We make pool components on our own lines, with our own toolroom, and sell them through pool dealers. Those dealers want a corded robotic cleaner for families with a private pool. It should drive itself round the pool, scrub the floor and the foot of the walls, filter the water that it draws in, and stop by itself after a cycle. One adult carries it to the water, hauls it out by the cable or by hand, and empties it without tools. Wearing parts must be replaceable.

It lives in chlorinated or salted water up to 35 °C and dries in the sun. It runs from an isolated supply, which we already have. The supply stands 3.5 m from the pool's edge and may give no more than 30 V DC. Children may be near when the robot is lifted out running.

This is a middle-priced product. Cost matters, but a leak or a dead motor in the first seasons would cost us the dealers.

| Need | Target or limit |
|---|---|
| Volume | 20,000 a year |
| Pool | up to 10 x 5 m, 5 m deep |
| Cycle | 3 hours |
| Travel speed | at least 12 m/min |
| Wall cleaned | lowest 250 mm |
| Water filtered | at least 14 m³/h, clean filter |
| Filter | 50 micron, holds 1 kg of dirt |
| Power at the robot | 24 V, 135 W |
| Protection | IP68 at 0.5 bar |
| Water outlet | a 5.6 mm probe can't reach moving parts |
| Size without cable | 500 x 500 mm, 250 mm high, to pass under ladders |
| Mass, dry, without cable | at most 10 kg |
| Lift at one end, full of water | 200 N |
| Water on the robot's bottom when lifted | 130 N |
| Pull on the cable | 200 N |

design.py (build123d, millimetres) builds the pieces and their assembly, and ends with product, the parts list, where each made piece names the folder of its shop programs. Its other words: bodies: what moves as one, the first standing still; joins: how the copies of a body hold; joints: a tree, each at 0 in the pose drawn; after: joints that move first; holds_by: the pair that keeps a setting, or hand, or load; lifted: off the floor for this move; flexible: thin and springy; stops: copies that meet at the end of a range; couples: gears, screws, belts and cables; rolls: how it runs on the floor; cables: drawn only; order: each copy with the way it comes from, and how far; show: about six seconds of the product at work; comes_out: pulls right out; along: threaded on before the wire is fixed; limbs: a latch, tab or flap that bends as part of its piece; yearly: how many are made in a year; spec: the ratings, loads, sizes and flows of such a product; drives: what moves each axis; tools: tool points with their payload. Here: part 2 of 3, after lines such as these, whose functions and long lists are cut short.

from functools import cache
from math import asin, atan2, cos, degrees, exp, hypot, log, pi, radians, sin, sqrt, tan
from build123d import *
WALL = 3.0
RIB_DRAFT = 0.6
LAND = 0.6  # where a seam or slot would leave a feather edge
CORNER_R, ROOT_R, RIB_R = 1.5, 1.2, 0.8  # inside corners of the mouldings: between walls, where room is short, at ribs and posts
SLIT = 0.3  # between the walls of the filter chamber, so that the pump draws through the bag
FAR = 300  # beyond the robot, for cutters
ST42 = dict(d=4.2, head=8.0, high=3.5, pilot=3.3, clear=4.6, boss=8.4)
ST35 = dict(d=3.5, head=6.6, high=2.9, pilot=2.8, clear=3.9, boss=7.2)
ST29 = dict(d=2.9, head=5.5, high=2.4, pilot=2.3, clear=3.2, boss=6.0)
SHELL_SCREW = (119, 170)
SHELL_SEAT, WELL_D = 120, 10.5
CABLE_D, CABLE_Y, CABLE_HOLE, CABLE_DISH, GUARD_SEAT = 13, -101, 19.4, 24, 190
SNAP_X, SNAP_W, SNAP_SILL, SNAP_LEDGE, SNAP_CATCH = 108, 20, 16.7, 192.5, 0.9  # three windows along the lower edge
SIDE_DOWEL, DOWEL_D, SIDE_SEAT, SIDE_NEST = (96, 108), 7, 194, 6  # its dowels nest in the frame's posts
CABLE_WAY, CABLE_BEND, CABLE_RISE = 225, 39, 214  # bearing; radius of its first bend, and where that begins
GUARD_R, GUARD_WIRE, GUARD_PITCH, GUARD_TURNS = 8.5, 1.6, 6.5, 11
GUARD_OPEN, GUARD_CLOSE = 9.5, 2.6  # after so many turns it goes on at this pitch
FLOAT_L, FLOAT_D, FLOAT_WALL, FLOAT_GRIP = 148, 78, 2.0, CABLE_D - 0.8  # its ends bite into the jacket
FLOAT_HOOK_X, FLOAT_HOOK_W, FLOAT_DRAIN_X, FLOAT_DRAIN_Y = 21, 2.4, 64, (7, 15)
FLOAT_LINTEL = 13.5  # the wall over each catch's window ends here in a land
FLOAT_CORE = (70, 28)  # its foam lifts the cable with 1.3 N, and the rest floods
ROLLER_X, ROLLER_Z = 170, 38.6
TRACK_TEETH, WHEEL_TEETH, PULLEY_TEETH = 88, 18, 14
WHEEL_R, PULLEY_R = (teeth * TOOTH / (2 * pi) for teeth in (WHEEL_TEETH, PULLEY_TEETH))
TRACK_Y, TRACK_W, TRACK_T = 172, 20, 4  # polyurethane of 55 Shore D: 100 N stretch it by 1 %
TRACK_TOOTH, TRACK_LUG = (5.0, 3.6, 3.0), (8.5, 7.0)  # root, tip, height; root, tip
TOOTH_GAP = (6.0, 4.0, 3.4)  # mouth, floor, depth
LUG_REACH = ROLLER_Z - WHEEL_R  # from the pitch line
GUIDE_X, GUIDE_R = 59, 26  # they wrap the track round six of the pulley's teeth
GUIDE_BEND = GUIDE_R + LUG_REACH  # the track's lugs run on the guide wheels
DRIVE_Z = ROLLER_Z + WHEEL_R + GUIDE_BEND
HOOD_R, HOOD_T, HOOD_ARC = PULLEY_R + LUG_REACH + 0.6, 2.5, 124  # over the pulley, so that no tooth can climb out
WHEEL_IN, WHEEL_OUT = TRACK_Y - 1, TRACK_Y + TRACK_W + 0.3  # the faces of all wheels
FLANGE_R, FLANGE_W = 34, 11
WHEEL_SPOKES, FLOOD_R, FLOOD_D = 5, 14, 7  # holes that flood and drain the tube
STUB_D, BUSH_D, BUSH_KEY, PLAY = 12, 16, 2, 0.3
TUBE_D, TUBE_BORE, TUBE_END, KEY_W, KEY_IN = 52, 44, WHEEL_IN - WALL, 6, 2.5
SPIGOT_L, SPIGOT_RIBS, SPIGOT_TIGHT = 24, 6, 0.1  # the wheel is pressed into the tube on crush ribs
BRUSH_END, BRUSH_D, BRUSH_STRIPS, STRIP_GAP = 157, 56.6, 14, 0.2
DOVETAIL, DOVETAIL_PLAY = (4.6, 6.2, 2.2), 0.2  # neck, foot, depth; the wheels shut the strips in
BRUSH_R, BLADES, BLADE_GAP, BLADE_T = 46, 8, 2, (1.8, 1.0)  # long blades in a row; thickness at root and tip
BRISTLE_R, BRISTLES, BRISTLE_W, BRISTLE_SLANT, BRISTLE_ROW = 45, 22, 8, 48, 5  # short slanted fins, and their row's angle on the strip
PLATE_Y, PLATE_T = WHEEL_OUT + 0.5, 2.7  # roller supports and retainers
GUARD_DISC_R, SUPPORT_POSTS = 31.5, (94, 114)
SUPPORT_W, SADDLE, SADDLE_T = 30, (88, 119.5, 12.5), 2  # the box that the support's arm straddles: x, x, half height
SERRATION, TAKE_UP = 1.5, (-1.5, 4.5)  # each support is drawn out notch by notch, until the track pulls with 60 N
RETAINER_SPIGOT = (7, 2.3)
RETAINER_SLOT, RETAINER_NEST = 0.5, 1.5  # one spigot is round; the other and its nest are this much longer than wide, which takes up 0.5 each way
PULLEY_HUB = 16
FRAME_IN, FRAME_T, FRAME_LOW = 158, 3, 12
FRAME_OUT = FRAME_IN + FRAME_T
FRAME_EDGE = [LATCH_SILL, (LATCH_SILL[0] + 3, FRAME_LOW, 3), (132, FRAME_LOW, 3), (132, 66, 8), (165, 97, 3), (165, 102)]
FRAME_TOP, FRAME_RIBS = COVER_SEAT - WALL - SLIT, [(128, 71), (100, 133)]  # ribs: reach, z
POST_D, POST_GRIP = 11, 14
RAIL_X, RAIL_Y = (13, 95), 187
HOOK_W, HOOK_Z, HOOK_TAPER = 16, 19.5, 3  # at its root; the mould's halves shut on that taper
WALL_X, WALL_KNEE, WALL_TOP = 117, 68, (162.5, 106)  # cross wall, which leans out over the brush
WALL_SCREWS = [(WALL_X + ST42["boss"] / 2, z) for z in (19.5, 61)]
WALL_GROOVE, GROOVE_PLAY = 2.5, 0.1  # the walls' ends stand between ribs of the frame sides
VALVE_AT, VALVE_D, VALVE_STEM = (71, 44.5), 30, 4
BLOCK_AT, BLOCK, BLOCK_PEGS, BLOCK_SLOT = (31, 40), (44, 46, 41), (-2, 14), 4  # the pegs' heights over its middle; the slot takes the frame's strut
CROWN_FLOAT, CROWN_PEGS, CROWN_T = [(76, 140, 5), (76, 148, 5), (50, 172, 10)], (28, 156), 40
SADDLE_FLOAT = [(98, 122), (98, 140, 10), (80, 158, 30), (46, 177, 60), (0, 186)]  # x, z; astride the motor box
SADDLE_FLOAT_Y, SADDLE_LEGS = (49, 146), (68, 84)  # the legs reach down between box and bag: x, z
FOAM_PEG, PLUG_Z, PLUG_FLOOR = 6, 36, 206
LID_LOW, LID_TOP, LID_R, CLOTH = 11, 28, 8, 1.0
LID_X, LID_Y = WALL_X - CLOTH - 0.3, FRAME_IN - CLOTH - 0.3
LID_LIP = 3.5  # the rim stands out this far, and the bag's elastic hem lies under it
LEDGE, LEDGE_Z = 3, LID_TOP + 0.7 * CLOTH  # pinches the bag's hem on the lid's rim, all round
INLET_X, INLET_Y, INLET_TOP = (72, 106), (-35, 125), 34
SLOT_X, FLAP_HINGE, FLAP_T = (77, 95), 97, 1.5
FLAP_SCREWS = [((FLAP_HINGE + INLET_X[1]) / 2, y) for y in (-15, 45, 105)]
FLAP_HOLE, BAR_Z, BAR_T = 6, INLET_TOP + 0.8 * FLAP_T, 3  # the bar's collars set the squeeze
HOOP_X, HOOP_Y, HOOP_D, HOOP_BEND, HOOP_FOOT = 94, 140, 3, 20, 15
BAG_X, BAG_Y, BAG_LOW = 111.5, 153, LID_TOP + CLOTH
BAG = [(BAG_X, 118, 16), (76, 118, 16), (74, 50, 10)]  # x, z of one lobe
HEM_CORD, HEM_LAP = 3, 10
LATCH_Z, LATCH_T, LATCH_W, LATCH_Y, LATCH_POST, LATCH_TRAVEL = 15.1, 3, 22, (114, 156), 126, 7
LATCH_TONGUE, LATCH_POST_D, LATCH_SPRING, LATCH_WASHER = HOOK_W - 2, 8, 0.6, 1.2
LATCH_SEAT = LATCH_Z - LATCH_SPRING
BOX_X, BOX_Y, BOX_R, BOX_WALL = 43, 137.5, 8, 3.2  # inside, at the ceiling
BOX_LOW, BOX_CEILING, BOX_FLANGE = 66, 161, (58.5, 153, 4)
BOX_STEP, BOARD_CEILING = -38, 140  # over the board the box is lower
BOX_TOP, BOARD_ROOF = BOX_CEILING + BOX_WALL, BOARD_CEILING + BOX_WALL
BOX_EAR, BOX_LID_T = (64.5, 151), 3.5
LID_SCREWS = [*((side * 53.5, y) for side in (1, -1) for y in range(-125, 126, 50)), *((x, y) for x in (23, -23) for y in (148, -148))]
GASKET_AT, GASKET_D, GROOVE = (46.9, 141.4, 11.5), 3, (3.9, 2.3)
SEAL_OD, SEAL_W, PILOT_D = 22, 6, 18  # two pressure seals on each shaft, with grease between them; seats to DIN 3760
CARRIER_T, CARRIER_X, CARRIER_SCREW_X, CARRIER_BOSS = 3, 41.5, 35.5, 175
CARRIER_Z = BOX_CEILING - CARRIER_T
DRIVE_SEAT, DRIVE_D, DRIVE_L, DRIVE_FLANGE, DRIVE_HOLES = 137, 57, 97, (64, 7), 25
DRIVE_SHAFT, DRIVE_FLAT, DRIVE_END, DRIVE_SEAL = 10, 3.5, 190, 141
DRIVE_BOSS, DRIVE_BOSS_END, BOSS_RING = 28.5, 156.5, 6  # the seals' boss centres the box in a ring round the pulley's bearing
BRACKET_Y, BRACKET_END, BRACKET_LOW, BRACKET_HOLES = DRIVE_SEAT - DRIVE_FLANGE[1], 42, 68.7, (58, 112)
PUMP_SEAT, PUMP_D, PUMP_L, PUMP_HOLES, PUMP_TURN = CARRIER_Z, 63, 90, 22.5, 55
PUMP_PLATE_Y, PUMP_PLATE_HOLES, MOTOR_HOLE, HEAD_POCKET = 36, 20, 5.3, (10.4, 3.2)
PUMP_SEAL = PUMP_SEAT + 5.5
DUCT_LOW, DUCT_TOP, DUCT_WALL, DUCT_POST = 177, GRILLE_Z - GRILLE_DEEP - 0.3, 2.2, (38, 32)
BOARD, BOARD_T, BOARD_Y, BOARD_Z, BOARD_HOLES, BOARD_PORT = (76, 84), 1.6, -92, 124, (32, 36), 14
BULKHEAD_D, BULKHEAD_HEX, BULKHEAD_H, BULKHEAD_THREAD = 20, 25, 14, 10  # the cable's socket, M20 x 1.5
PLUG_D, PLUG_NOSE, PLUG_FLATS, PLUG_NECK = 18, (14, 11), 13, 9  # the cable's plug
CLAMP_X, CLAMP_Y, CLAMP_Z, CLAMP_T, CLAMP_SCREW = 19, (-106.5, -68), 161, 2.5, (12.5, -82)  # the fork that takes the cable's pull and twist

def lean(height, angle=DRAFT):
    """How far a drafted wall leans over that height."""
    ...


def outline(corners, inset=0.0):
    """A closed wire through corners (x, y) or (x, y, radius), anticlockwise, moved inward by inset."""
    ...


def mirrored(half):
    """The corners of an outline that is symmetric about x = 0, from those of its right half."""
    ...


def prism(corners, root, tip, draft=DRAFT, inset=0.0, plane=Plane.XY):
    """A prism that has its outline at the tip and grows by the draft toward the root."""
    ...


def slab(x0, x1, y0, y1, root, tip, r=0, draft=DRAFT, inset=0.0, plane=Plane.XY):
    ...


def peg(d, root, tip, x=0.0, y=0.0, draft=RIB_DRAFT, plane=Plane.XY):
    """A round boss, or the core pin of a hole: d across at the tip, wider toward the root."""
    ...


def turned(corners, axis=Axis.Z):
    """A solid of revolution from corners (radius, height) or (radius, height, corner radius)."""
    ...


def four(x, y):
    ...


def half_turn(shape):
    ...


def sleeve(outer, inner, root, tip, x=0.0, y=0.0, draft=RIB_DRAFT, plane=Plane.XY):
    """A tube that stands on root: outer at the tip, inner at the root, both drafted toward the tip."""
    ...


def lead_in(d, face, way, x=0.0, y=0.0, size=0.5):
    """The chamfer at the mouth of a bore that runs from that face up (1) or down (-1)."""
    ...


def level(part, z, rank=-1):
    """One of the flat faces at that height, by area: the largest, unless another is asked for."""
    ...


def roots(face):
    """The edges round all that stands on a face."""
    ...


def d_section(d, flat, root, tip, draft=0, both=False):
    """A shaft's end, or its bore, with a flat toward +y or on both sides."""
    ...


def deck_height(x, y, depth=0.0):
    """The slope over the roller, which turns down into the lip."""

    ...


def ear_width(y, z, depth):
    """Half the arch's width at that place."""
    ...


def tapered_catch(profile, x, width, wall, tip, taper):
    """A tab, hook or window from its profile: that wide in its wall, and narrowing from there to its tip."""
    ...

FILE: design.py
# ---------------------------------------------------------------- Pieces: cable float and bend guard
def egg(depth):
    """The float's body about x."""
    arc = Edge.make_ellipse(FLOAT_L / 2 - depth, FLOAT_D / 2 - depth, Plane.XZ, start_angle=180, end_angle=360)
    return Solid.revolve(Face(Wire([arc, Edge.make_line(arc @ 1, arc @ 0)])), 360, Axis.X)


def egg_radius(x, depth):
    return (FLOAT_D / 2 - depth) * sqrt(1 - (x / (FLOAT_L / 2 - depth)) ** 2)


def float_windows():
    """The openings over the two catches."""
    edge = egg_radius(FLOAT_HOOK_X, FLOAT_WALL) - 1.2
    return [slab(x - FLOAT_HOOK_W / 2, x + FLOAT_HOOK_W / 2, edge, FLOAT_D, 20, 3, draft=HOOK_TAPER) for x in (FLOAT_HOOK_X, -FLOAT_HOOK_X)]


def float_drains():
    """Four slots that flood it; the sharp edge on each side of a slot ends in a land."""
    inner, outer = FLOAT_DRAIN_X - 1, FLOAT_DRAIN_X + 1
    y0, y1 = FLOAT_DRAIN_Y
    slot = slab(inner, outer, y0, y1, 0, FLOAT_D, draft=0)
    outside = slab(outer, outer + LAND + 1, y0, y1, 0, FLOAT_D, draft=0) - peg(2 * egg_radius(outer + LAND, 0), 0, FLOAT_L, draft=0, plane=Plane.YZ)
    inside = slab(inner - LAND - 1, inner, y0, y1, 0, FLOAT_D, draft=0) & peg(2 * egg_radius(inner - LAND, FLOAT_WALL), 0, FLOAT_L, draft=0, plane=Plane.YZ)
    drain = slot.fuse(outside, inside)
    return [copy for one in (drain, drain.mirror(Plane.XZ)) for copy in (one, half_turn(one))]


@cache
def make_float_half():
    """Two hooks on one side, two catches and a tongue on the other, so that two like halves snap together."""
    edge, tongue = egg_radius(FLOAT_HOOK_X, FLOAT_WALL) - 1.2, egg_radius(5, FLOAT_WALL) - 0.1
    hook = [(-edge + 0.1, 0), (-edge + 0.1, -3.1), (-edge - 0.7, -3.1), (-edge - 0.7, -4), (-edge + 1, -7), (-edge + 1.7, -7), (-edge + 2.1, 20), (-edge - 3, 20), (-edge - 3, 0)]
    with BuildPart() as inside:
        for x in (FLOAT_HOOK_X, -FLOAT_HOOK_X):
            add(prism(hook, x - FLOAT_HOOK_W / 2, x + FLOAT_HOOK_W / 2, 0, plane=Plane.YZ))
            add(slab(x - FLOAT_HOOK_W / 2, x + FLOAT_HOOK_W / 2, edge, edge + 4, 0, 3, draft=0))
        add(prism([(tongue - 1.2, -3), (tongue - 0.4, -3), (tongue, -1.5), (tongue, 0), (tongue + 2, 0), (tongue + 2, 16), (tongue - 1.6, 16)], -5, 5, 0, plane=Plane.YZ))
        add(egg(FLOAT_WALL / 2), mode=Mode.INTERSECT)
    with BuildPart() as half:
        add(egg(0) - egg(FLOAT_WALL))
        split(bisect_by=Plane.XY)
        add(inside.part)
        add([*float_windows(), peg(FLOAT_GRIP, -FLOAT_L, FLOAT_L, draft=0, plane=Plane.YZ)], mode=Mode.SUBTRACT)
        add(float_drains(), mode=Mode.SUBTRACT)
        add([slab(x - 1.8, x + 1.8, edge - 3, edge, 3, FLOAT_LINTEL) for x in (FLOAT_HOOK_X, -FLOAT_HOOK_X)], mode=Mode.SUBTRACT)
    return half.part


@cache
def make_float_core():
    # Half of the foam inside the float
    length, width = FLOAT_CORE
    with BuildPart() as core:
        add(egg(FLOAT_WALL + 0.1))
        add(slab(-length / 2, length / 2, -width / 2, width / 2, 0, FLOAT_D / 2, draft=2), mode=Mode.INTERSECT)
        add(peg(CABLE_D, -FLOAT_L, FLOAT_L, draft=0, plane=Plane.YZ), mode=Mode.SUBTRACT)
    return core.part


def guard_arcs():
    """The coil as a chain of tangent arcs; it rises from its seat and follows the cable's bend toward +x."""

    def wire_at(turns):
        run, straight = GUARD_WIRE / 2 + turns * GUARD_PITCH - max(turns - GUARD_OPEN, 0) * (GUARD_PITCH - GUARD_CLOSE), CABLE_RISE - GUARD_SEAT
        angle = max(run - straight, 0) / CABLE_BEND
        radius = CABLE_BEND + GUARD_R * cos(2 * pi * turns)
        return Vector(CABLE_BEND - radius * cos(angle), -GUARD_R * sin(2 * pi * turns), min(run, straight) + radius * sin(angle))

    arcs, way = [], Vector(0, -1, GUARD_PITCH / (9 * GUARD_R))
    for k in range(3 * GUARD_TURNS):
        arcs.append(Edge.make_tangent_arc(wire_at(k / 3), way, wire_at((k + 1) / 3)))
        way = arcs[-1] % 1
    return arcs


@cache
def make_bend_guard():
    arcs = guard_arcs()
    with BuildPart() as guard:
        with BuildSketch(Plane(arcs[0] @ 0, z_dir=arcs[0] % 0)):
            Circle(GUARD_WIRE / 2)
        sweep(path=Wire(arcs))
    return guard.part


# ---------------------------------------------------------------- Pieces: tracks, wheels and brushes
def track_line(out):
    """The track's path, that far outside its pitch line: from the middle of the floor run, round the front wheel, under a guide wheel and over the pulley."""
    wrap = asin((PULLEY_R + GUIDE_BEND) / GUIDE_X)
    wheel, guide, pulley = WHEEL_R + out, GUIDE_BEND - out, PULLEY_R + out
    on_guide = lambda side, a: (side * (GUIDE_X - guide * sin(a)), DRIVE_Z - guide * cos(a))
    on_pulley = lambda side, a: (side * pulley * sin(a), DRIVE_Z + pulley * cos(a))
    with BuildLine() as line:
        for side in (1, -1):
            low, high = (side * ROLLER_X, ROLLER_Z - wheel), (side * ROLLER_X, ROLLER_Z + wheel)
            Line((0, low[1]), low)
            ThreePointArc(low, (side * (ROLLER_X + wheel), ROLLER_Z), high)
            Line(high, on_guide(side, 0))
            ThreePointArc(on_guide(side, 0), on_guide(side, wrap / 2), on_guide(side, wrap))
            Line(on_guide(side, wrap), on_pulley(side, wrap))
            ThreePointArc(on_pulley(side, wrap), on_pulley(side, wrap / 2), on_pulley(side, 0))
    return line.edges()


def track_places():
    """Where the teeth stand all round the track; y points into the loop."""
    half = Wire([edge for edge in track_line(0) if (edge @ 0.5).X > 0])
    start, count = 0 if (half @ 0).Y < ROLLER_Z else 1, TRACK_TEETH // 2
    places = [(half @ abs(start - k / count), half % abs(start - k / count) * (1 - 2 * start)) for k in range(count + 1)]
    front = [(point.X, point.Y, degrees(atan2(way.Y, way.X))) for point, way in places]
    return [Pos(x, y) * Rot(0, 0, turn) for x, y, turn in front + [(-x, y, -turn) for x, y, turn in front[-2:0:-1]]]


@cache
def make_track():
    root, tip, high = TRACK_TOOTH
    skin, reach = TRACK_T / 2, LUG_REACH
    with BuildPart() as track:
        with BuildSketch(Plane.XY.offset(TRACK_Y)):
            add(Face(Wire(track_line(skin)), [Wire(track_line(-skin))]))
            with Locations(*track_places()):
                Polygon((-root / 2, 0), (root / 2, 0), (root / 2, skin), (tip / 2, skin + high), (-tip / 2, skin + high), (-root / 2, skin), align=None)
            with Locations(*track_places()[::2]):
                add(Face(outline([(-TRACK_LUG[1] / 2, -reach, 1), (TRACK_LUG[1] / 2, -reach, 1), (TRACK_LUG[0] / 2, 0), (-TRACK_LUG[0] / 2, 0)])))
        extrude(amount=TRACK_W, dir=(0, 0, 1))
    return track.part


def toothed_rim(teeth, pitch_radius):
    """The rim that the track's teeth run in; a gap lies at the top and at the bottom."""
    mouth, floor, depth = TOOTH_GAP
    radius = pitch_radius - TRACK_T / 2
    gap = prism([(radius - depth, -floor / 2), (radius + 2, -mouth / 2 - 0.8), (radius + 2, mouth / 2 + 0.8), (radius - depth, floor / 2)], WHEEL_OUT, WHEEL_IN, RIB_DRAFT)
    with BuildPart() as rim:
        add(peg(2 * (radius - lean(TRACK_W + 0.3, RIB_DRAFT)), WHEEL_IN, WHEEL_OUT))
        chamfer(rim.faces().sort_by(Axis.Z)[-1].edges(), 1)
        with PolarLocations(0, teeth, 90):
            add(gap, mode=Mode.SUBTRACT)
        add(peg(2 * (radius - depth - 2), WHEEL_OUT, WHEEL_IN), mode=Mode.SUBTRACT)
    return rim.part


def spokes(count, inner, outer, root, tip):
    with BuildPart() as ribs:
        with PolarLocations(0, count):
            add(slab(inner, outer, -0.7, 0.7, root, tip, draft=RIB_DRAFT))
    return ribs.part


@cache
def make_track_wheel():
    shoulder, web = PLATE_Y - 1 - PLAY, WHEEL_IN - WALL
    with BuildPart() as wheel:
        add(turned([(0, web), (FLANGE_R - 4.2, web), (FLANGE_R - 4, WHEEL_IN - FLANGE_W), (FLANGE_R - 0.2, WHEEL_IN - FLANGE_W, 3), (FLANGE_R, WHEEL_IN), (0, WHEEL_IN)]))
        add(toothed_rim(WHEEL_TEETH, WHEEL_R))
        add([peg(STUB_D + 3, WHEEL_IN, shoulder), peg(STUB_D, shoulder, PLATE_Y + 7, draft=0)])
        add(spokes(WHEEL_SPOKES, STUB_D / 2, WHEEL_R - 6.2, WHEEL_IN, shoulder - 3))
        add(sleeve(TUBE_BORE - 0.7, TUBE_BORE - 6.3, web, web - SPIGOT_L))
        chamfer(wheel.faces().sort_by(Axis.Z)[0].outer_wire().edges(), 0.8)
        inner, crest = TUBE_BORE / 2 - 1, (TUBE_BORE + SPIGOT_TIGHT) / 2
        crush = turned([(inner, web), (crest, web), (crest, web - SPIGOT_L + 5), (inner, web - SPIGOT_L + 1)]) & slab(0, TUBE_BORE, -0.5, 0.5, web, web - SPIGOT_L, draft=RIB_DRAFT)
        with PolarLocations(0, SPIGOT_RIBS):
            add(crush)
        add([slab(-KEY_W / 2 - 0.05, KEY_W / 2 + 0.05, side * 17, side * 26, web - SPIGOT_L - 1, web, draft=RIB_DRAFT) for side in (1, -1)], mode=Mode.SUBTRACT)
        add(peg(STUB_D - 5, web, PLATE_Y + 4.5), mode=Mode.SUBTRACT)
        with Locations((0, 0, web)), PolarLocations(FLOOD_R, WHEEL_SPOKES, 180 / WHEEL_SPOKES):
            Cylinder(FLOOD_D / 2, 2 * WALL, mode=Mode.SUBTRACT)
        chamfer(wheel.faces().sort_by(Axis.Z)[-1].edges(), 0.8)
    return wheel.part


def dovetail(grow=0.0):
    """The section of a brush strip's foot, at the top of the tube."""
    neck, foot, deep = DOVETAIL
    top = TUBE_D / 2 - 0.6
    return mirrored([(foot / 2 + grow, TUBE_D / 2 - deep - grow), (foot / 2 + grow, TUBE_D / 2 - deep + 0.6), (neck / 2 + grow, top), (neck / 2 + grow, top + 1.5)])


def tube_section():
    """A tube with a dovetail groove for each brush strip, and two keys inside for the wheels."""
    with BuildSketch() as section:
        Circle(TUBE_D / 2)
        Circle(TUBE_BORE / 2, mode=Mode.SUBTRACT)
        with PolarLocations(TUBE_BORE / 2 + 0.5 - KEY_IN / 2, 2, 90):
            RectangleRounded(KEY_IN + 1, KEY_W, 0.5)
        with PolarLocations(0, BRUSH_STRIPS):
            Polygon(*dovetail(), align=None, mode=Mode.SUBTRACT)
    return section.sketch


@cache
def make_roller_tube():
    with BuildPart() as tube:
        extrude(tube_section(), amount=TUBE_END, both=True)
    return tube.part


def strip_base(outer, end):
    """A brush strip's share of the ring round the tube; the roller's axis is y."""
    half, fall = 180 / BRUSH_STRIPS, STRIP_GAP / 2 / sin(pi / BRUSH_STRIPS)
    sector = prism([(0, fall), (BRUSH_D * tan(radians(half)), fall + BRUSH_D), (-BRUSH_D * tan(radians(half)), fall + BRUSH_D)], -end, end, 0, plane=Plane.XZ)
    return sector & peg(outer, -end, end, draft=0, plane=Plane.XZ)


def brush_fin(reach, width):
    root, tip = BLADE_T
    return prism(mirrored([(root / 2, BRUSH_D / 2 - 0.8), (tip / 2, reach)]), -width / 2, width / 2, 0, plane=Plane.XZ) & slab(-root, root, -width / 2, width / 2, 0, reach, inset=0.3)


@cache
def make_brush_strip():
    end, length = TUBE_END - 0.3, (2 * BRUSH_END + BLADE_GAP) / BLADES
    blade = brush_fin(BRUSH_R, length - BLADE_GAP).rotate(Axis.Y, BRISTLE_ROW - 180 / BRUSH_STRIPS)
    bristle = brush_fin(BRISTLE_R, BRISTLE_W).rotate(Axis.Z, BRISTLE_SLANT).rotate(Axis.Y, BRISTLE_ROW)
    with BuildPart() as strip:
        add(strip_base(BRUSH_D, end))
        add(peg(TUBE_D, -FAR, FAR, draft=0, plane=Plane.XZ), mode=Mode.SUBTRACT)
        add(prism(dovetail(-DOVETAIL_PLAY / 2), -end, end, 0, plane=Plane.XZ))
        with GridLocations(0, length, 1, BLADES):
            add(blade)
        with GridLocations(0, 2 * BRUSH_END / BRISTLES, 1, BRISTLES):
            add(bristle)
    return strip.part


def serration(first, count, z0, z1):
    """A row of teeth that hang under the supports' plane, from x = first on."""
    teeth = [(first + k * SERRATION / 2, PLATE_Y - k % 2 * SERRATION / 2) for k in range(2 * count + 1)]
    return prism([*teeth, (teeth[-1][0], PLATE_Y + 1), (first, PLATE_Y + 1)], -z1, -z0, 0, plane=Plane.XZ)


def bush_key(grow, root, tip):
    return slab(-BUSH_D / 2 - 1 - grow, 1 - BUSH_D / 2, -BUSH_KEY / 2 - grow, BUSH_KEY / 2 + grow, root, tip, draft=RIB_DRAFT)


@cache
def make_roller_support():
    """Reaches round the track to carry a roller's end; its disc keeps the track on the wheel, and its teeth and slots set the tension."""
    top, back = PLATE_Y + PLATE_T, SUPPORT_POSTS[0] - ROLLER_X - TAKE_UP[1] - 7
    x0, x1, half = SADDLE
    with BuildPart() as support:
        with BuildSketch(Plane.XY.offset(PLATE_Y)):
            Circle(GUARD_DISC_R)
            with Locations((back / 2, 0)):
                RectangleRounded(-back, SUPPORT_W, 2)
        extrude(amount=PLATE_T)
        add(peg(BUSH_D + 5, top, top + 6.5))
        add([slab(back + 4, -4, side * 8.3, side * 10.3, top, top + 6) for side in (1, -1)])
        add([slab(x0 - ROLLER_X + 0.5, x1 - ROLLER_X, side * (half + 0.2), side * (SUPPORT_W / 2 - 0.3), PLATE_Y, PLATE_Y - 4, draft=RIB_DRAFT) for side in (1, -1)])
        add([serration(x0 - ROLLER_X + 3 * SERRATION, 12, *sorted((side * (half - SADDLE_T), side * (half + 1)))) for side in (1, -1)])
        with BuildSketch(Plane.XY.offset(PLATE_Y)):
            Circle(BUSH_D / 2)
            with Locations(*((x - ROLLER_X - sum(TAKE_UP) / 2, 0) for x in SUPPORT_POSTS)):
                SlotCenterToCenter(TAKE_UP[1] - TAKE_UP[0], ST42["clear"])
        extrude(amount=15, mode=Mode.SUBTRACT)
        add([lead_in(BUSH_D, PLATE_Y, 1), bush_key(0.1, top + 6.5, PLATE_Y)], mode=Mode.SUBTRACT)
    return support.part


@cache
def make_roller_bush():
    """Pressed into its support, and keyed."""
    bore, seat, end, taper = (STUB_D + PLAY) / 2, BUSH_D / 2 + 0.04, PLATE_Y + 7, lean(8, RIB_DRAFT)
    with BuildPart() as bush:
        with BuildSketch(Plane.XZ):
            Polygon((bore + 0.4, PLATE_Y - 1), (seat + 2.5, PLATE_Y - 1), (seat + 2.5, PLATE_Y), (seat, PLATE_Y), (seat, PLATE_Y + 3), (seat - 0.1, end - 1), (seat - 0.5, end), (bore, end), (bore + taper, PLATE_Y - 0.6), align=None)
        revolve(axis=Axis.Z)
        add(bush_key(0, PLATE_Y, PLATE_Y + PLATE_T - 0.3))
    return bush.part


def pulley_bore(grow=0.0):
    """Slides on the shaft's two flats, so that the pulley runs in its own two bearings; along the flats it has more room than they have."""
    return d_section(DRIVE_SHAFT + 0.8 + 2 * grow, DRIVE_FLAT + 0.1 + grow, FRAME_IN - 1, DRIVE_END + 0.1 + grow, RIB_DRAFT, both=True)


@cache
def make_pulley():
    """Drives the track on the motor's side, and idles on the other."""
    web = WHEEL_IN - WALL
    with BuildPart() as pulley:
        add([peg(2 * PULLEY_R + 4, web, WHEEL_IN, draft=0), toothed_rim(PULLEY_TEETH, PULLEY_R)])
        add([peg(PULLEY_HUB, web, FRAME_IN), peg(PULLEY_HUB, WHEEL_IN, PLATE_Y + 7)])
        fillet(level(pulley, WHEEL_IN, 0).edges(), CORNER_R)
        fillet(roots(level(pulley, web)), RIB_R)
        add(spokes(7, PULLEY_HUB / 2 - 1, PULLEY_R - 6.2, WHEEL_IN, WHEEL_OUT - 3))
        add([pulley_bore(), lead_in(DRIVE_SHAFT + 1.2, FRAME_IN, 1), peg(PULLEY_HUB - 6, PLATE_Y + 7, DRIVE_END + 3.5)], mode=Mode.SUBTRACT)
    return pulley.part


@cache
def make_guide_wheel():
    middle = (WHEEL_IN + WHEEL_OUT) / 2
    crown, hub = lean(middle - WHEEL_IN, RIB_DRAFT), POST_D / 2 + 3
    side = lambda end, face: [(hub - crown, end), (hub, face, CORNER_R), (GUIDE_R - 2.7, face, CORNER_R), (GUIDE_R - 2.7 + crown, end), (GUIDE_R - 1, end), (GUIDE_R - crown, end + (middle - end) / 6)]
    bore = POST_D / 2 + PLAY / 2
    with BuildPart() as wheel:
        add(turned([(bore + 2 * crown, WHEEL_IN), *side(WHEEL_IN, middle - WALL / 2), (GUIDE_R, middle), *side(WHEEL_OUT, middle + WALL / 2)[::-1], (bore, WHEEL_OUT)]))
        add(lead_in(2 * (bore + 2 * crown), WHEEL_IN, 1), mode=Mode.SUBTRACT)
    return wheel.part


def round_and_slot(d, longer):
    """A circle at one guide wheel's post, and a slot at the other's."""
    with BuildSketch() as pair:
        with Locations((GUIDE_X, 0)):
            Circle(d / 2)
        with Locations((-GUIDE_X, 0)):
            SlotCenterToCenter(longer, d)
    return pair.sketch


@cache
def make_retainer():
    """Keeps the guide wheels on their posts and the track down in the pulley's teeth, and bears the pulley's outer end."""
    top, (spigot, deep) = PLATE_Y + PLATE_T, RETAINER_SPIGOT
    hood = sleeve(2 * (HOOD_R + HOOD_T), 2 * HOOD_R, PLATE_Y, TRACK_Y + 2)
    fan = [(0, 0), *((side * 60 * sin(radians(HOOD_ARC / 2)), y) for side, y in ((1, 60 * cos(radians(HOOD_ARC / 2))), (1, 60), (-1, 60), (-1, 60 * cos(radians(HOOD_ARC / 2)))))]
    with BuildPart() as retainer:
        with BuildSketch(Plane.XY.offset(PLATE_Y)):
            SlotCenterToCenter(2 * GUIDE_X, 2 * GUIDE_R + 4)
            Circle(HOOD_R + HOOD_T + 2)
        extrude(amount=PLATE_T)
        add([hood & prism(fan, PLATE_Y, TRACK_Y + 2), peg(PULLEY_HUB + 5.5, top, top + 4.5)])
        add([slab(-GUIDE_X, GUIDE_X, side * 9.6, side * 11, top, top + 4) for side in (1, -1)])
        fillet(roots(level(retainer, PLATE_Y)), ROOT_R)
        fillet(roots(level(retainer, top)), RIB_R)
        with BuildSketch(Plane.XY.offset(PLATE_Y)):
            add(round_and_slot(spigot, RETAINER_SLOT))
        extrude(amount=-deep)
        add([peg(PULLEY_HUB + PLAY + 0.2, top + 4.5, PLATE_Y), lead_in(PULLEY_HUB + PLAY, PLATE_Y, 1)], mode=Mode.SUBTRACT)
        with BuildSketch(Plane.XY.offset(top)):
            add(round_and_slot(ST42["clear"], RETAINER_SLOT))
        extrude(amount=-PLATE_T - deep, mode=Mode.SUBTRACT)
    return retainer.part


# ---------------------------------------------------------------- Pieces: frame
def left_and_right(*places):
    return [(side * x, *rest) for x, *rest in places for side in (1, -1)]


FRAME_POSTS = left_and_right((GUIDE_X, DRIVE_Z, PLATE_Y), *((x, ROLLER_Z, PLATE_Y) for x in SUPPORT_POSTS))
FOAM_PEGS = left_and_right(CROWN_PEGS, *((BLOCK_AT[0], BLOCK_AT[1] + z) for z in BLOCK_PEGS))
SHELL_BOSS_TOP = SHELL_SEAT - WALL
SHELL_BOSS_LOW = SHELL_BOSS_TOP - 17


def shell_bosses(d):
    """The upright bosses for the shell's screws, or their holes."""
    return [peg(d, -SHELL_BOSS_TOP, -SHELL_BOSS_LOW, x, SHELL_SCREW[1], 0, Plane.XZ) for x, in left_and_right(SHELL_SCREW[:1])]


def shell_pedestals(depth, root):
    return [slab(x - 9.5, x + 9.5, SHELL_BOSS_LOW + 0.2, SHELL_BOSS_TOP - 0.2, root, SHELL_SCREW[1] + WALL / 2 - depth, inset=depth) for x, in left_and_right(SHELL_SCREW[:1])]


def frame_hollows(depth):
    """The hollows of the frame side's posts, which open inward."""
    hollows = [peg(POST_D - 5 + 2 * depth, FRAME_IN, end - POST_GRIP + depth, x, z) for x, z, end in FRAME_POSTS]
    hollows.append(peg(FOAM_PEG - 3 + 2 * depth, FRAME_IN, FRAME_OUT + 20, 0, PLUG_Z))
    return hollows + [peg(DOWEL_D + 2 * depth, FRAME_IN, SIDE_SEAT - WALL + depth, x, z) for x, z in left_and_right(SIDE_DOWEL)]


def saddle(way):
    """Four walls that join the two posts of a roller support into a box; the long ones are serrated, and the lower runs on to the other box as a strut against the track's pull."""
    x0, x1, half = SADDLE
    teeth = serration(x0 - SERRATION, round((x1 - x0) / SERRATION) + 2, ROLLER_Z - SUPPORT_W, ROLLER_Z + SUPPORT_W)
    walls = [slab(start, x1, ROLLER_Z + side * (half - SADDLE_T), ROLLER_Z + side * half, FRAME_OUT, PLATE_Y, draft=RIB_DRAFT) - teeth for side, start in ((1, x0), (-1, 0))]
    walls += [slab(x - 0.8, x + 0.8, ROLLER_Z - half + 1, ROLLER_Z + half - 1, FRAME_OUT, PLATE_Y - 1.5, draft=RIB_DRAFT) for x in SUPPORT_POSTS]
    return walls if way > 0 else [wall.mirror(Plane.YZ) for wall in walls]


def hook_windows():
    """The windows that form the hooks' barbs; the middle one takes the lid's latch."""
    back, barb = SNAP_LEDGE + 0.2, SNAP_SILL + 0.1
    profile = [(LATCH_Z, FRAME_IN), (HOOK_Z + 0.4, FRAME_IN), (HOOK_Z, back), (barb, back), (LATCH_Z, FRAME_OUT)]
    return [tapered_catch(profile, x, HOOK_W, FRAME_OUT, back + 3.5, HOOK_TAPER) for x in (-SNAP_X, 0, SNAP_X)]


def frame_hook(x):
    back, barb = SNAP_LEDGE + 0.2, SNAP_SILL + 0.1
    root = [(HOOK_Z + 0.4, FRAME_IN), (HOOK_Z + 5, FRAME_IN), (HOOK_Z + 5, FRAME_OUT), (HOOK_Z + 2.8, FRAME_OUT, CORNER_R)]
    profile = [*root, (HOOK_Z + 1.9, back + 3.5), (barb + 2.5, back + 3.5), (barb, back + 0.8), (barb, back), (HOOK_Z, back)]
    return tapered_catch(profile, x, HOOK_W, FRAME_OUT, back + 3.5, HOOK_TAPER)


def wall_line(offset):
    """The cross wall's inner face in x, z, moved outward by offset."""
    slope = atan2(WALL_TOP[1] - WALL_KNEE, WALL_TOP[0] - WALL_X)
    knee = WALL_KNEE - offset * tan((pi / 2 - slope) / 2)
    return [(WALL_X + offset, FRAME_LOW), (WALL_X + offset, knee, 12 - offset), (WALL_TOP[0] + offset * sin(slope), WALL_TOP[1] - offset * cos(slope))]


def wall_ribs(way):
    """The ribs that the end of a cross wall stands between; their slope leads it in."""
    gap, knee, ribs = GROOVE_PLAY + lean(WALL_GROOVE, 10), Vector(WALL_X, WALL_KNEE), []
    for along, start, end in ((Vector(0, 1), -24.5, -13), (Vector(WALL_TOP) - knee, 14, 44)):
        face = Plane(knee, x_dir=along, z_dir=(0, 0, 1))
        ribs += [slab(start, end, y, y + 1.4, FRAME_IN, FRAME_IN - WALL_GROOVE, draft=10, plane=face) for y in (gap, -WALL - gap - 1.4)]
    return ribs if way > 0 else [rib.mirror(Plane.YZ) for rib in ribs]


@cache
def make_frame_side():
    under_deck = [(x, deck_height(x, FRAME_OUT, WALL + SLIT)) for x in range(FRAME_EDGE[-1][0], 89, -15)]
    under_arch = [(ear_width(FRAME_IN, z, WALL + SLIT), z) for z in (130, 155, FRAME_TOP)]
    ear_x, ear_y = BOX_EAR
    with BuildPart() as side:
        with BuildSketch(Plane.XY.offset(FRAME_IN)):
            add(Face(outline(mirrored(FRAME_EDGE))))
            for curve, points, low in ((Spline, under_deck, FRAME_EDGE[-1][1]), (ThreePointArc, under_arch, 120)):
                with BuildLine():
                    edge = curve(*points)
                    Polyline(edge @ 1, (0, points[-1][1]), (0, low), (points[0][0], low), edge @ 0)
                make_face()
            mirror(about=Plane.YZ)
        extrude(amount=FRAME_T, dir=(0, 0, 1))
        # Outside: posts, the pulley's bearing, the rail that the track slides under, hooks, pegs and ribs
        add([peg(POST_D, FRAME_OUT, end, x, z) for x, z, end in FRAME_POSTS] + [peg(DOWEL_D + 5, FRAME_OUT, SIDE_SEAT + SIDE_NEST, x, z) for x, z in left_and_right(SIDE_DOWEL)])
        for x, z in left_and_right(SIDE_DOWEL):
            add([peg(DOWEL_D + 0.15, SIDE_SEAT + SIDE_NEST, SIDE_SEAT, x, z), lead_in(DOWEL_D + 0.15, SIDE_SEAT + SIDE_NEST, -1, x, z, 0.7)], mode=Mode.SUBTRACT)
        for wider, deep, taper in ((0.15, RETAINER_SPIGOT[1] + 0.2, RIB_DRAFT), (1.3, 0.7, 45)):  # the retainer's nests, and their lead-ins
            with BuildSketch(Plane.XY.offset(PLATE_Y)), Locations((0, DRIVE_Z)):
                add(round_and_slot(RETAINER_SPIGOT[0] + wider, RETAINER_NEST))
            extrude(amount=-deep, taper=taper, mode=Mode.SUBTRACT)
        add([spokes(4, 4, 9.5, FRAME_OUT, WHEEL_IN - PLAY).translate((x, DRIVE_Z, 0)) for x in (GUIDE_X, -GUIDE_X)])
        add(peg(PULLEY_HUB + 6, FRAME_OUT, WHEEL_IN - WALL - PLAY, 0, DRIVE_Z))
        add([slab(way * RAIL_X[0], way * RAIL_X[1], FRAME_LOW + 1.4, FRAME_LOW + 3.4, FRAME_OUT, RAIL_Y, draft=RIB_DRAFT) for way in (1, -1)])
        add(saddle(1) + saddle(-1))
        add([peg(FOAM_PEG - 1.8, FRAME_OUT, FRAME_OUT + 20, x, z) for x, z in FOAM_PEGS] + [peg(FOAM_PEG, FRAME_OUT, PLUG_FLOOR, 0, PLUG_Z)])
        add([slab(-reach, reach, z - 0.8, z + 0.8, FRAME_OUT, FRAME_OUT + 6) for reach, z in FRAME_RIBS])
        add(shell_pedestals(0, FRAME_OUT))
        fillet(roots(level(side, FRAME_OUT)), RIB_R)
        add([frame_hook(x) for x in (-SNAP_X, 0, SNAP_X)])
        add(frame_hollows(0) + shell_pedestals(WALL, FRAME_IN) + hook_windows(), mode=Mode.SUBTRACT)
        add(shell_bosses(ST42["boss"]))
        # Inside: shelves and a centring ring for the motor box, a ledge for the lid, ribs for the cross walls
        for way in (1, -1):
            add(slab(way * (ear_x - 5.5), way * (ear_x + 7.5), BOX_LOW - 3, BOX_LOW, FRAME_IN, ear_y - 5, draft=0))
            add(prism([(BOX_LOW - 14, FRAME_IN), (BOX_LOW - 1, FRAME_IN), (BOX_LOW - 1, ear_y - 4)], way * (ear_x + 5.5), way * (ear_x + 7.5), 0, plane=Plane.YZ))
            add(slab(way * ear_x - ST42["clear"] / 2, way * ear_x + ST42["clear"] / 2, BOX_LOW - 4, BOX_LOW + 1, ear_y - 6, ear_y + ST42["clear"] / 2, draft=0), mode=Mode.SUBTRACT)
            add(wall_ribs(way))
        add(sleeve(DRIVE_BOSS + 5, DRIVE_BOSS + 0.1, FRAME_IN, FRAME_IN - BOSS_RING, 0, DRIVE_Z) - lead_in(DRIVE_BOSS + 0.2, FRAME_IN - BOSS_RING, 1, 0, DRIVE_Z, 0.8))
        add(slab(SLIT - WALL_X, WALL_X - SLIT, LEDGE_Z, LEDGE_Z + LEDGE, FRAME_IN, FRAME_IN - LEDGE, draft=0))
        # Holes
        add(shell_bosses(ST42["pilot"]) + [peg(ST42["pilot"], end, end - POST_GRIP, x, z) for x, z, end in FRAME_POSTS], mode=Mode.SUBTRACT)
        add([peg(PULLEY_HUB + PLAY + 0.1, WHEEL_IN, FRAME_IN, 0, DRIVE_Z), lead_in(PULLEY_HUB + PLAY, WHEEL_IN - WALL - PLAY, -1, 0, DRIVE_Z, 0.8)], mode=Mode.SUBTRACT)
        with BuildSketch(Plane.XY.offset(FRAME_IN - LEDGE - 1)):
            with Locations(*left_and_right(VALVE_AT)):
                Circle(VALVE_D / 2 - 2.5)
                with PolarLocations(0, 3, 90):
                    Rectangle(VALVE_D, 3, align=(Align.MIN, Align.CENTER), mode=Mode.SUBTRACT)
                Circle(VALVE_STEM / 2 + 2.5, mode=Mode.SUBTRACT)
                Circle(VALVE_STEM / 2)
            with Locations(*left_and_right(*WALL_SCREWS)):
                Circle(ST42["clear"] / 2)
        extrude(amount=FRAME_T + LEDGE + 1, mode=Mode.SUBTRACT)
    return side.part


# The cross wall's own frame: x across the robot, y up, z along the robot's x
def wall_profile(inner, outer):
    return [(z, x, *r) for x, z, *r in wall_line(inner) + wall_line(outer)[::-1]]


def wall_pilots():
    return [peg(ST42["pilot"], side * FRAME_IN, side * (FRAME_IN - 15), z, x, plane=Plane.YZ) for x, z in WALL_SCREWS for side in (1, -1)]


@cache
def make_cross_wall():
    radius = ST42["boss"] / 2
    with BuildPart() as wall:
        add(prism(wall_profile(0, WALL), -FRAME_IN, FRAME_IN, 0, plane=Plane.YZ))
        for x, z in WALL_SCREWS:
            boss = [(z - radius, WALL_X + 1), (z + radius, WALL_X + 1), (z + radius - 0.2, x + radius, radius - 0.4), (z - radius + 0.2, x + radius, radius - 0.4)]
            add([prism(boss, side * FRAME_IN, side * (FRAME_IN - 17.5), 0, plane=Plane.YZ) for side in (1, -1)])
            add(slab(-FRAME_IN + 17, FRAME_IN - 17, z - 0.7, z + 0.7, WALL_X + 1, x + radius - 1))
        add(slab(LEDGE + SLIT - FRAME_IN, FRAME_IN - LEDGE - SLIT, LEDGE_Z, LEDGE_Z + LEDGE, WALL_X, WALL_X - LEDGE, draft=0))
        add(wall_pilots(), mode=Mode.SUBTRACT)
    return wall.part


@cache
def make_drain_valve():
    """An umbrella valve: the pump sucks it shut, and it lets the water out when the robot is lifted."""
    stem = VALVE_STEM / 2
    with BuildPart() as valve:
        with BuildSketch(Plane.XZ):
            Polygon((0, 2.2), (4, 2.2), (VALVE_D / 2, 0.8), (VALVE_D / 2, 0), (stem - 0.05, 0), (stem - 0.05, -FRAME_T), (stem + 0.6, -FRAME_T), (stem - 0.8, -FRAME_T - 2.5), (0, -FRAME_T - 2.5), align=None)
        revolve(axis=Axis.Z)
    return valve.part


def astride_strut():
    """The slot that the frame side's strut takes out of a foam block; the mould's halves shut on its taper."""
    middle = ROLLER_Z - SADDLE[2] + SADDLE_T / 2 - BLOCK_AT[1]
    return slab(-BLOCK[0] / 2, BLOCK[0] / 2, middle - BLOCK_SLOT / 2, middle + BLOCK_SLOT / 2, 0, PLATE_Y - FRAME_OUT + 0.5, draft=HOOK_TAPER)


@cache
def make_foam_block():
    width, height, depth = BLOCK
    with BuildPart() as block:
        add(slab(-width / 2 + 1, width / 2 - 1, -height / 2 + 1, height / 2 - 1, 0, depth, r=4, draft=2))
        add([astride_strut(), *(peg(FOAM_PEG - 2.2, 0, 21, 0, z) for z in BLOCK_PEGS)], mode=Mode.SUBTRACT)
    return block.part

@cache
def make_crown_float():
    """Foam under the ribbed cover on the drive motor's side."""
    with BuildPart() as block:
        add(prism(mirrored(CROWN_FLOAT), 0, CROWN_T, 2, 1))
        add([peg(FOAM_PEG - 2.2, 0, 21, x, z) for x, z in left_and_right(CROWN_PEGS)], mode=Mode.SUBTRACT)
    return block.part


def astride_box(grow=0.0):
    """The room that the motor box and the four bosses that it is pressed on take out of the saddle float."""
    half = BOX_X + BOX_WALL + 0.3 + grow
    return [slab(-half, half, 0, FAR, SADDLE_LEGS[1] - grow, BOX_TOP + grow), *(peg(ST35["boss"] - 0.3 + 2 * grow, BOX_TOP, CARRIER_BOSS + 0.3 + grow, x, y) for x, y in BRACKET_SCREWS)]


@cache
def make_saddle_float():
    """Foam over the drive motor, which it balances; the shell keeps it down."""
    reach, low = SADDLE_FLOAT[0]
    with BuildPart() as block:
        add(prism(mirrored(SADDLE_FLOAT), -FAR, 0, 0, plane=Plane.XZ))
        add(slab(-reach, reach, *SADDLE_FLOAT_Y, low, SADDLE_FLOAT[-1][1] + 1, r=5, inset=1.5), mode=Mode.INTERSECT)
        add(slab(-SADDLE_LEGS[0], SADDLE_LEGS[0], *SADDLE_FLOAT_Y, low, SADDLE_LEGS[1], r=5, inset=1.5))
        add(astride_box(), mode=Mode.SUBTRACT)
    return block.part


# ---------------------------------------------------------------- Pieces: bottom lid and filter
def lid_recesses(depth):
    """The hollows in the lid's underside: two inlets and two ways for the latches."""
    inlet = slab(*INLET_X, *INLET_Y, LID_LOW - 1, INLET_TOP - WALL + depth, r=WALL + 1.5, inset=WALL - depth)
    way = slab(-LATCH_W / 2 - 0.3, LATCH_W / 2 + 0.3, LATCH_Y[0] - LATCH_TRAVEL - 2, FRAME_IN + 30, LID_LOW - 1, LATCH_Z + LATCH_T + depth, r=2, inset=-depth)
    return [inlet, half_turn(inlet), way, half_turn(way)]


def lid_tray(depth):
    return slab(-LID_X, LID_X, -LID_Y, LID_Y, LID_TOP, LID_LOW + depth, r=LID_R, draft=RIB_DRAFT, inset=LID_LIP + depth + lean(LID_TOP - LID_LOW - depth, RIB_DRAFT))


def lid_rim(inset, low, high):
    return slab(-LID_X, LID_X, -LID_Y, LID_Y, low, high, r=LID_R, draft=0, inset=inset)


def opposite(*places):
    return [(side * x, side * y) for x, y in places for side in (1, -1)]


def flap_pilots(grow=0.0):
    return [peg(ST35["pilot"] + 2 * grow, INLET_TOP, INLET_TOP - 10 - grow, x, y) for x, y in opposite(*FLAP_SCREWS)]


@cache
def make_bottom_lid():
    floor = LID_LOW + WALL
    with BuildPart() as room:
        add(lid_tray(WALL))
        add(lid_recesses(WALL), mode=Mode.SUBTRACT)
        fillet(level(room, floor).edges(), ROOT_R)
        add([slab(-LID_X, LID_X, y - 0.7, y + 0.7, floor, floor + 7) for y in (-80, 0, 80)] + [slab(x - 0.7, x + 0.7, -LID_Y, LID_Y, floor, floor + 7) for x in (-40, 40)], mode=Mode.SUBTRACT)
    with BuildPart() as lid:
        add([lid_tray(0), lid_rim(0, LID_TOP - WALL, LID_TOP)])
        fillet(roots(level(lid, LID_TOP - WALL)), ROOT_R)
        add(room.part, mode=Mode.SUBTRACT)
        add([inlet & slab(-FAR, FAR, -FAR, FAR, floor, FAR, draft=0) for inlet in lid_recesses(WALL)[:2]])
        add(lid_recesses(0), mode=Mode.SUBTRACT)
        fillet(lid.edges().filter_by_position(Axis.Z, INLET_TOP - WALL - 0.01, INLET_TOP - WALL + 0.01), ROOT_R)
        add([peg(HOOP_D + 4.5, floor, LID_TOP + 2, x, y) for x, y in four(HOOP_X, HOOP_Y)])
        bosses = [slab(x - ST35["boss"] / 2, INLET_X[1] - 0.5, y - ST35["boss"] / 2, y + ST35["boss"] / 2, INLET_TOP - 1, INLET_TOP - 12, r=2, draft=RIB_DRAFT) for x, y in FLAP_SCREWS]
        add([*bosses, *map(half_turn, bosses)])
        add(flap_pilots(), mode=Mode.SUBTRACT)
        for x, y in opposite((0, LATCH_POST)):
            add([peg(LATCH_POST_D, LATCH_Z + LATCH_T + 1, LATCH_SEAT, x, y, 0), peg(ST35["boss"], LATCH_Z + LATCH_T + 1, LID_TOP + 2, x, y)])
            add(peg(ST35["pilot"], LATCH_SEAT, LID_TOP, x, y), mode=Mode.SUBTRACT)
        add([peg(HOOP_D + 0.15, LID_TOP + 2, HOOP_FOOT, x, y) for x, y in four(HOOP_X, HOOP_Y)], mode=Mode.SUBTRACT)
        with BuildSketch(Plane.XY.offset(INLET_TOP)):
            with Locations(*opposite((sum(SLOT_X) / 2, sum(INLET_Y) / 2))):
                RectangleRounded(SLOT_X[1] - SLOT_X[0], INLET_Y[1] - INLET_Y[0] - 10, 2)
        extrude(amount=-WALL, mode=Mode.SUBTRACT)
    return lid.part


@cache
def make_latch():
    """Slides on the lid's post; its tongue enters the frame's middle window."""
    with BuildPart() as latch:
        with BuildSketch(Plane.XY.offset(LATCH_Z)):
            with Locations((0, sum(LATCH_Y) / 2)):
                RectangleRounded(LATCH_W, LATCH_Y[1] - LATCH_Y[0], 3)
            with Locations((0, FRAME_IN)):
                RectangleRounded(LATCH_TONGUE, 2 * (LATCH_TRAVEL - 1.5), 2)
            with Locations((0, LATCH_POST + LATCH_TRAVEL / 2)):
                SlotOverall(LATCH_POST_D + LATCH_TRAVEL + 0.1, LATCH_POST_D + 0.4, rotation=90, mode=Mode.SUBTRACT)
        extrude(amount=LATCH_T)
        chamfer(latch.faces().sort_by(Axis.Y)[-1].edges().sort_by(Axis.Z)[0], 1)
        with Locations((0, LATCH_Y[1] - 8, LATCH_Z - 1)), GridLocations(0, 4, 1, 3):
            Box(LATCH_W - 6, 1.6, 2)
    return latch.part


@cache
def make_inlet_flap():
    with BuildPart() as flap:
        with BuildSketch():
            with Locations((sum(INLET_X) / 2 + 1, sum(INLET_Y) / 2)):
                RectangleRounded(INLET_X[1] - INLET_X[0], INLET_Y[1] - INLET_Y[0] - 2, 3)
            with Locations(*FLAP_SCREWS):
                Circle(FLAP_HOLE / 2, mode=Mode.SUBTRACT)
        extrude(amount=FLAP_T)
    return flap.part


@cache
def make_flap_bar():
    """Clamps a flap along its hinge."""
    with BuildPart() as bar:
        with BuildSketch(Plane.XY.offset(BAR_Z)):
            with Locations(FLAP_SCREWS[1]):
                RectangleRounded(INLET_X[1] - FLAP_HINGE, INLET_Y[1] - INLET_Y[0] - 6, 2)
        extrude(amount=BAR_T)
        add([peg(FLAP_HOLE - 0.1, BAR_Z, INLET_TOP, x, y) for x, y in FLAP_SCREWS])
        with Locations(*((x, y, BAR_Z) for x, y in FLAP_SCREWS)):
            Cylinder(ST35["clear"] / 2, 10, mode=Mode.SUBTRACT)
    return bar.part


HOOP_TOP = BAG[0][1] - CLOTH - HOOP_D / 2


@cache
def make_bag_hoop():
    with BuildPart() as hoop:
        with BuildLine(Plane.YZ):
            FilletPolyline((-HOOP_Y, HOOP_FOOT), (-HOOP_Y, HOOP_TOP), (HOOP_Y, HOOP_TOP), (HOOP_Y, HOOP_FOOT), radius=HOOP_BEND)
        with BuildSketch(Plane.XY.offset(HOOP_FOOT)), Locations((0, -HOOP_Y)):
            Circle(HOOP_D / 2)
        sweep()
    return hoop.part


def bag_outline(inset=0.0):
    """The bag rises on each side of the motor box."""
    return outline(mirrored([(BAG_X, BAG_LOW - inset), *BAG]), inset)


@cache
def make_bag_cloth():
    # Polyester felt, 50 micron, sewn to the two ends; the seams' allowances are left off
    with BuildPart() as cloth:
        with BuildSketch(Plane.XZ):
            add(Face(bag_outline()))
            add(Face(bag_outline(CLOTH)), mode=Mode.SUBTRACT)
        extrude(amount=BAG_Y - CLOTH, both=True)
    return cloth.part


@cache
def make_bag_end():
    with BuildPart() as end:
        extrude(Face(bag_outline()), amount=CLOTH, dir=(0, 0, 1))
    return end.part


@cache
def make_bag_hem():
    """Elastic binding, sewn round the bag's mouth; it is drawn over the lid's rim, and its cord closes under it."""
    under = LID_TOP - WALL
    with BuildPart() as hem:
        add(lid_rim(-CLOTH, under - HEM_CORD, BAG_LOW))
        fillet(hem.faces().sort_by(Axis.Z)[0].edges(), HEM_CORD - 1)
        add(slab(-BAG_X, BAG_X, -BAG_Y, BAG_Y, BAG_LOW, BAG_LOW + HEM_LAP, draft=0, inset=-CLOTH))
        add([lid_rim(0, under, LID_TOP), lid_rim(LID_LIP, LID_LOW, under)], mode=Mode.SUBTRACT)
        fillet(roots(level(hem, under)), ROOT_R)
        add([slab(-BAG_X, BAG_X, -BAG_Y, BAG_Y, low, FAR, draft=0, inset=inset) for low, inset in ((BAG_LOW, 0), (LID_TOP, CLOTH))], mode=Mode.SUBTRACT)
    return hem.part


# ---------------------------------------------------------------- Pieces: motor unit
TOWARD_DRIVE = Plane((0, 0, 0), x_dir=(-1, 0, 0), z_dir=(0, 1, 0))  # the far side's plane
DRIVE_SCREWS = [(x, DRIVE_Z + z) for x, z in four(DRIVE_HOLES, DRIVE_HOLES)]
PUMP_SCREWS = [(0, PUMP_HOLES), (0, -PUMP_HOLES)]
BRACKET_SCREWS = left_and_right(*((CARRIER_SCREW_X, y) for y in BRACKET_HOLES))
PLATE_SCREWS = four(CARRIER_SCREW_X, PUMP_PLATE_HOLES)
BOARD_SCREWS = [(x, BOARD_Y + y) for x, y in four(*BOARD_HOLES)]
CLAMP_SCREWS = left_and_right(CLAMP_SCREW)


def box_body(depth, low):
    """The box, stepped down over the board, that far outside its inner face."""
    box = slab(-BOX_X, BOX_X, -BOX_Y, BOX_Y, low, BOX_CEILING + depth, BOX_R, RIB_DRAFT, -depth)
    step = [(BOX_STEP, BOX_CEILING, 2), (BOX_STEP - lean(BOX_CEILING - BOARD_CEILING), BOARD_CEILING, BOX_WALL + CORNER_R)]
    return box & prism([(-FAR, 0), (FAR, 0), (FAR, BOX_CEILING), *step, (-FAR, BOARD_CEILING)], -FAR, FAR, 0, -depth, Plane.YZ)


def roof_edges(box):
    """Where the stepped roof meets the four walls."""
    return [edge for edge in box.edges() if edge.center().Z > BOARD_CEILING - 1 and (abs(edge.center().X) > 1 or abs(edge.center().Y) > BOX_Y - 1)]


def gasket_line(inset=0.0):
    x, y, r = GASKET_AT
    return outline([(*corner, r) for corner in four(x, y)], inset)


def box_pilots():
    """The blind holes for the lid's screws, and the holes of the four ears."""
    return [peg(ST35["pilot"], BOX_LOW, BOX_LOW + 11, x, y) for x, y in LID_SCREWS] + [peg(ST42["pilot"], BOX_LOW, BOX_LOW + 15, x, y) for x, y in four(*BOX_EAR)]


def ceiling_holes(grow=0.0):
    """The blind holes for the carriers' screws, and the pockets for the heads of the pump motor's."""
    holes = [peg(ST35["pilot"] + 2 * grow, BOX_CEILING, CARRIER_BOSS - 2.8 + grow, x, y) for x, y in BRACKET_SCREWS + PLATE_SCREWS]
    return holes + [peg(HEAD_POCKET[0] + 2 * grow, BOX_CEILING, BOX_CEILING + HEAD_POCKET[1] + grow, x, y) for x, y in PUMP_SCREWS]


def seal_seat(inside, floor, mouth):
    """The bore for a motor's pilot, and the seat for two seals with its lead-in."""
    top = floor + 2 * SEAL_W
    return turned([(0, inside), (PILOT_D / 2 + 0.5, inside), (PILOT_D / 2, inside + 0.8), (PILOT_D / 2, floor), (SEAL_OD / 2, floor), (SEAL_OD / 2, top), (SEAL_OD / 2 + 0.5, mouth), (0, mouth)])


@cache
def make_motor_box():
    half_x, half_y, thick = BOX_FLANGE
    flange_top, clamp_heel = BOX_LOW + thick, CLAMP_Y[1] - 2
    with BuildPart() as room:
        add(box_body(0, BOX_LOW - 1))
        fillet(roof_edges(room), CORNER_R)
        add([peg(ST29["boss"], BOARD_CEILING, BOARD_Z, x, y) for x, y in BOARD_SCREWS], mode=Mode.SUBTRACT)
    with BuildPart() as box:
        add(box_body(BOX_WALL, flange_top))
        fillet(roof_edges(box), 3)
        with BuildSketch(Plane.XY.offset(BOX_LOW)):
            RectangleRounded(2 * half_x, 2 * half_y, 10)
            with Locations(*four(BOX_EAR[0] - 8, BOX_EAR[1] - 3)):
                RectangleRounded(27, 17, 5)
        extrude(amount=thick)
        fillet(roots(level(box, flange_top)), CORNER_R)
        add([peg(ST35["boss"], flange_top, BOX_LOW + 13, x, y) for x, y in LID_SCREWS])
        add([peg(ST42["boss"], flange_top, BOX_LOW + 15, x, y) for x, y in four(*BOX_EAR)])
        # On the roof: bosses for the carriers, the duct and the cable's clamp
        add([peg(ST35["boss"], BOX_TOP, CARRIER_BOSS, x, y) for x, y in BRACKET_SCREWS + PLATE_SCREWS] + [peg(ST35["boss"], BOX_TOP, DUCT_LOW, x, y) for x, y in four(*DUCT_POST)])
        add([peg(HEAD_POCKET[0] + 6, BOX_TOP, BOX_TOP + HEAD_POCKET[1], x, y) for x, y in PUMP_SCREWS])
        add([peg(ST42["boss"], BOARD_ROOF, CLAMP_Z, x, y) for x, y in CLAMP_SCREWS] + [slab(x - 1, x + 1, y, clamp_heel + 1, BOARD_ROOF, CLAMP_Z, draft=RIB_DRAFT) for x, y in CLAMP_SCREWS])
        add(slab(-CLAMP_X + 2, CLAMP_X - 2, clamp_heel - 1, clamp_heel + 1, BOARD_ROOF, CLAMP_Z, draft=RIB_DRAFT))
        add([peg(DRIVE_BOSS, PUMP_SEAT, DUCT_LOW), peg(DRIVE_BOSS - 0.1, BOX_Y + 1, DRIVE_BOSS_END, 0, DRIVE_Z, plane=TOWARD_DRIVE)])
        fillet(roots(box.faces().filter_by_position(Axis.Y, BOX_Y + BOX_WALL, BOX_Y + BOX_WALL + 1).sort_by(SortBy.AREA)[-1]), CORNER_R)
        add(room.part, mode=Mode.SUBTRACT)
        extrude(Face(gasket_line(-GROOVE[0] / 2), [gasket_line(GROOVE[0] / 2)]).translate((0, 0, BOX_LOW)), amount=GROOVE[1], dir=(0, 0, 1), mode=Mode.SUBTRACT)
        add(box_pilots() + ceiling_holes(), mode=Mode.SUBTRACT)
        add([peg(ST35["pilot"], DUCT_LOW, BOX_TOP + 1, x, y) for x, y in four(*DUCT_POST)] + [peg(ST42["pilot"], CLAMP_Z, BOARD_ROOF + 2, x, y) for x, y in CLAMP_SCREWS], mode=Mode.SUBTRACT)
        add([peg(ST29["pilot"], BOARD_Z, BOARD_CEILING - 2, x, y) for x, y in BOARD_SCREWS] + [peg(BULKHEAD_D + 0.2, BOARD_ROOF, BOARD_CEILING, 0, CABLE_Y)], mode=Mode.SUBTRACT)
        add([seal_seat(BOX_CEILING, PUMP_SEAL, DUCT_LOW), TOWARD_DRIVE * seal_seat(BOX_Y + 0.3, DRIVE_SEAL, DRIVE_BOSS_END).translate((0, DRIVE_Z, 0))], mode=Mode.SUBTRACT)
    return box.part


@cache
def make_drive_bracket():
    """Bent from sheet; the drive motor's flange is screwed to its upright, and its leg lies on the ceiling."""
    back, reach = BRACKET_Y - CARRIER_T, CARRIER_X
    section = [(BRACKET_Y, BRACKET_LOW), (BRACKET_Y, BOX_CEILING, 2 * CARRIER_T), (BRACKET_END, BOX_CEILING), (BRACKET_END, CARRIER_Z), (back, CARRIER_Z, CARRIER_T), (back, BRACKET_LOW)]
    with BuildPart() as bracket:
        add(prism(section, -reach, reach, 0, plane=Plane.YZ))
        fillet([edge for edge in bracket.edges() if abs(edge.length - CARRIER_T) < 0.01 and abs(edge.center().X) > reach - 1], 3)
        with BuildSketch(TOWARD_DRIVE.offset(back)):
            with Locations((0, DRIVE_Z)):
                Circle(DRIVE_D / 2 + 0.25)
            with Locations(*DRIVE_SCREWS):
                Circle(MOTOR_HOLE / 2)
        extrude(amount=CARRIER_T, mode=Mode.SUBTRACT)
        with Locations(*((x, y, BOX_CEILING) for x, y in BRACKET_SCREWS)):
            Hole(ST35["clear"] / 2, CARRIER_T)
    return bracket.part


@cache
def make_pump_plate():
    with BuildPart() as plate:
        with BuildSketch():
            RectangleRounded(2 * CARRIER_X, 2 * PUMP_PLATE_Y, 3)
            Circle(PILOT_D / 2 + 0.1, mode=Mode.SUBTRACT)
            with Locations(*PUMP_SCREWS):
                Circle(MOTOR_HOLE / 2, mode=Mode.SUBTRACT)
            with Locations(*PLATE_SCREWS):
                Circle(ST35["clear"] / 2, mode=Mode.SUBTRACT)
        extrude(amount=CARRIER_T)
    return plate.part


def clamp_outline():
    """The fork: its slot takes the two flats of the cable's plug."""
    (front, back), slot, end = CLAMP_Y, PLUG_FLATS / 2 + 0.1, CABLE_Y + PLUG_D / 2 + 0.3
    return mirrored([(slot, end, 2), (slot, front, 2), (CLAMP_X, front, 3), (CLAMP_X, back, 3)])


@cache
def make_cable_clamp():
    with BuildPart() as clamp:
        with BuildSketch():
            add(Face(outline(clamp_outline())))
            with Locations(*CLAMP_SCREWS):
                Circle(ST42["clear"] / 2, mode=Mode.SUBTRACT)
        extrude(amount=CLAMP_T)
    return clamp.part


@cache
def make_box_lid():
    half_x, half_y, _ = BOX_FLANGE
    low = BOX_LOW - BOX_LID_T
    with BuildPart() as lid:
        with BuildSketch(Plane.XY.offset(low)):
            RectangleRounded(2 * half_x, 2 * half_y, 10)
            with Locations(*LID_SCREWS):
                Circle(ST35["clear"] / 2, mode=Mode.SUBTRACT)
        extrude(amount=BOX_LID_T)
        with BuildSketch(Plane.XY.offset(BOX_LOW)):  # a lip that finds the box's mouth
            RectangleRounded(2 * BOX_X + 0.8, 2 * BOX_Y + 0.8, BOX_R + 0.4)
            RectangleRounded(2 * BOX_X - 3.2, 2 * BOX_Y - 3.2, BOX_R - 1.6, mode=Mode.SUBTRACT)
        extrude(amount=2.5)
        add([slab(-BOX_X - 3, BOX_X + 3, y - 1, y + 1, low, low - 7) for y in range(-125, 126, 50)])
        add([slab(x - 1, x + 1, -BOX_Y - 3, BOX_Y + 3, low, low - 7) for x in (-BOX_X, 0, BOX_X)])
    return lid.part


@cache
def make_box_gasket():
    path = gasket_line()
    with BuildPart() as gasket:
        with BuildSketch(Plane(path @ 0, z_dir=path % 0)):
            Circle(GASKET_D / 2)
        sweep(path=path)
    return gasket.part
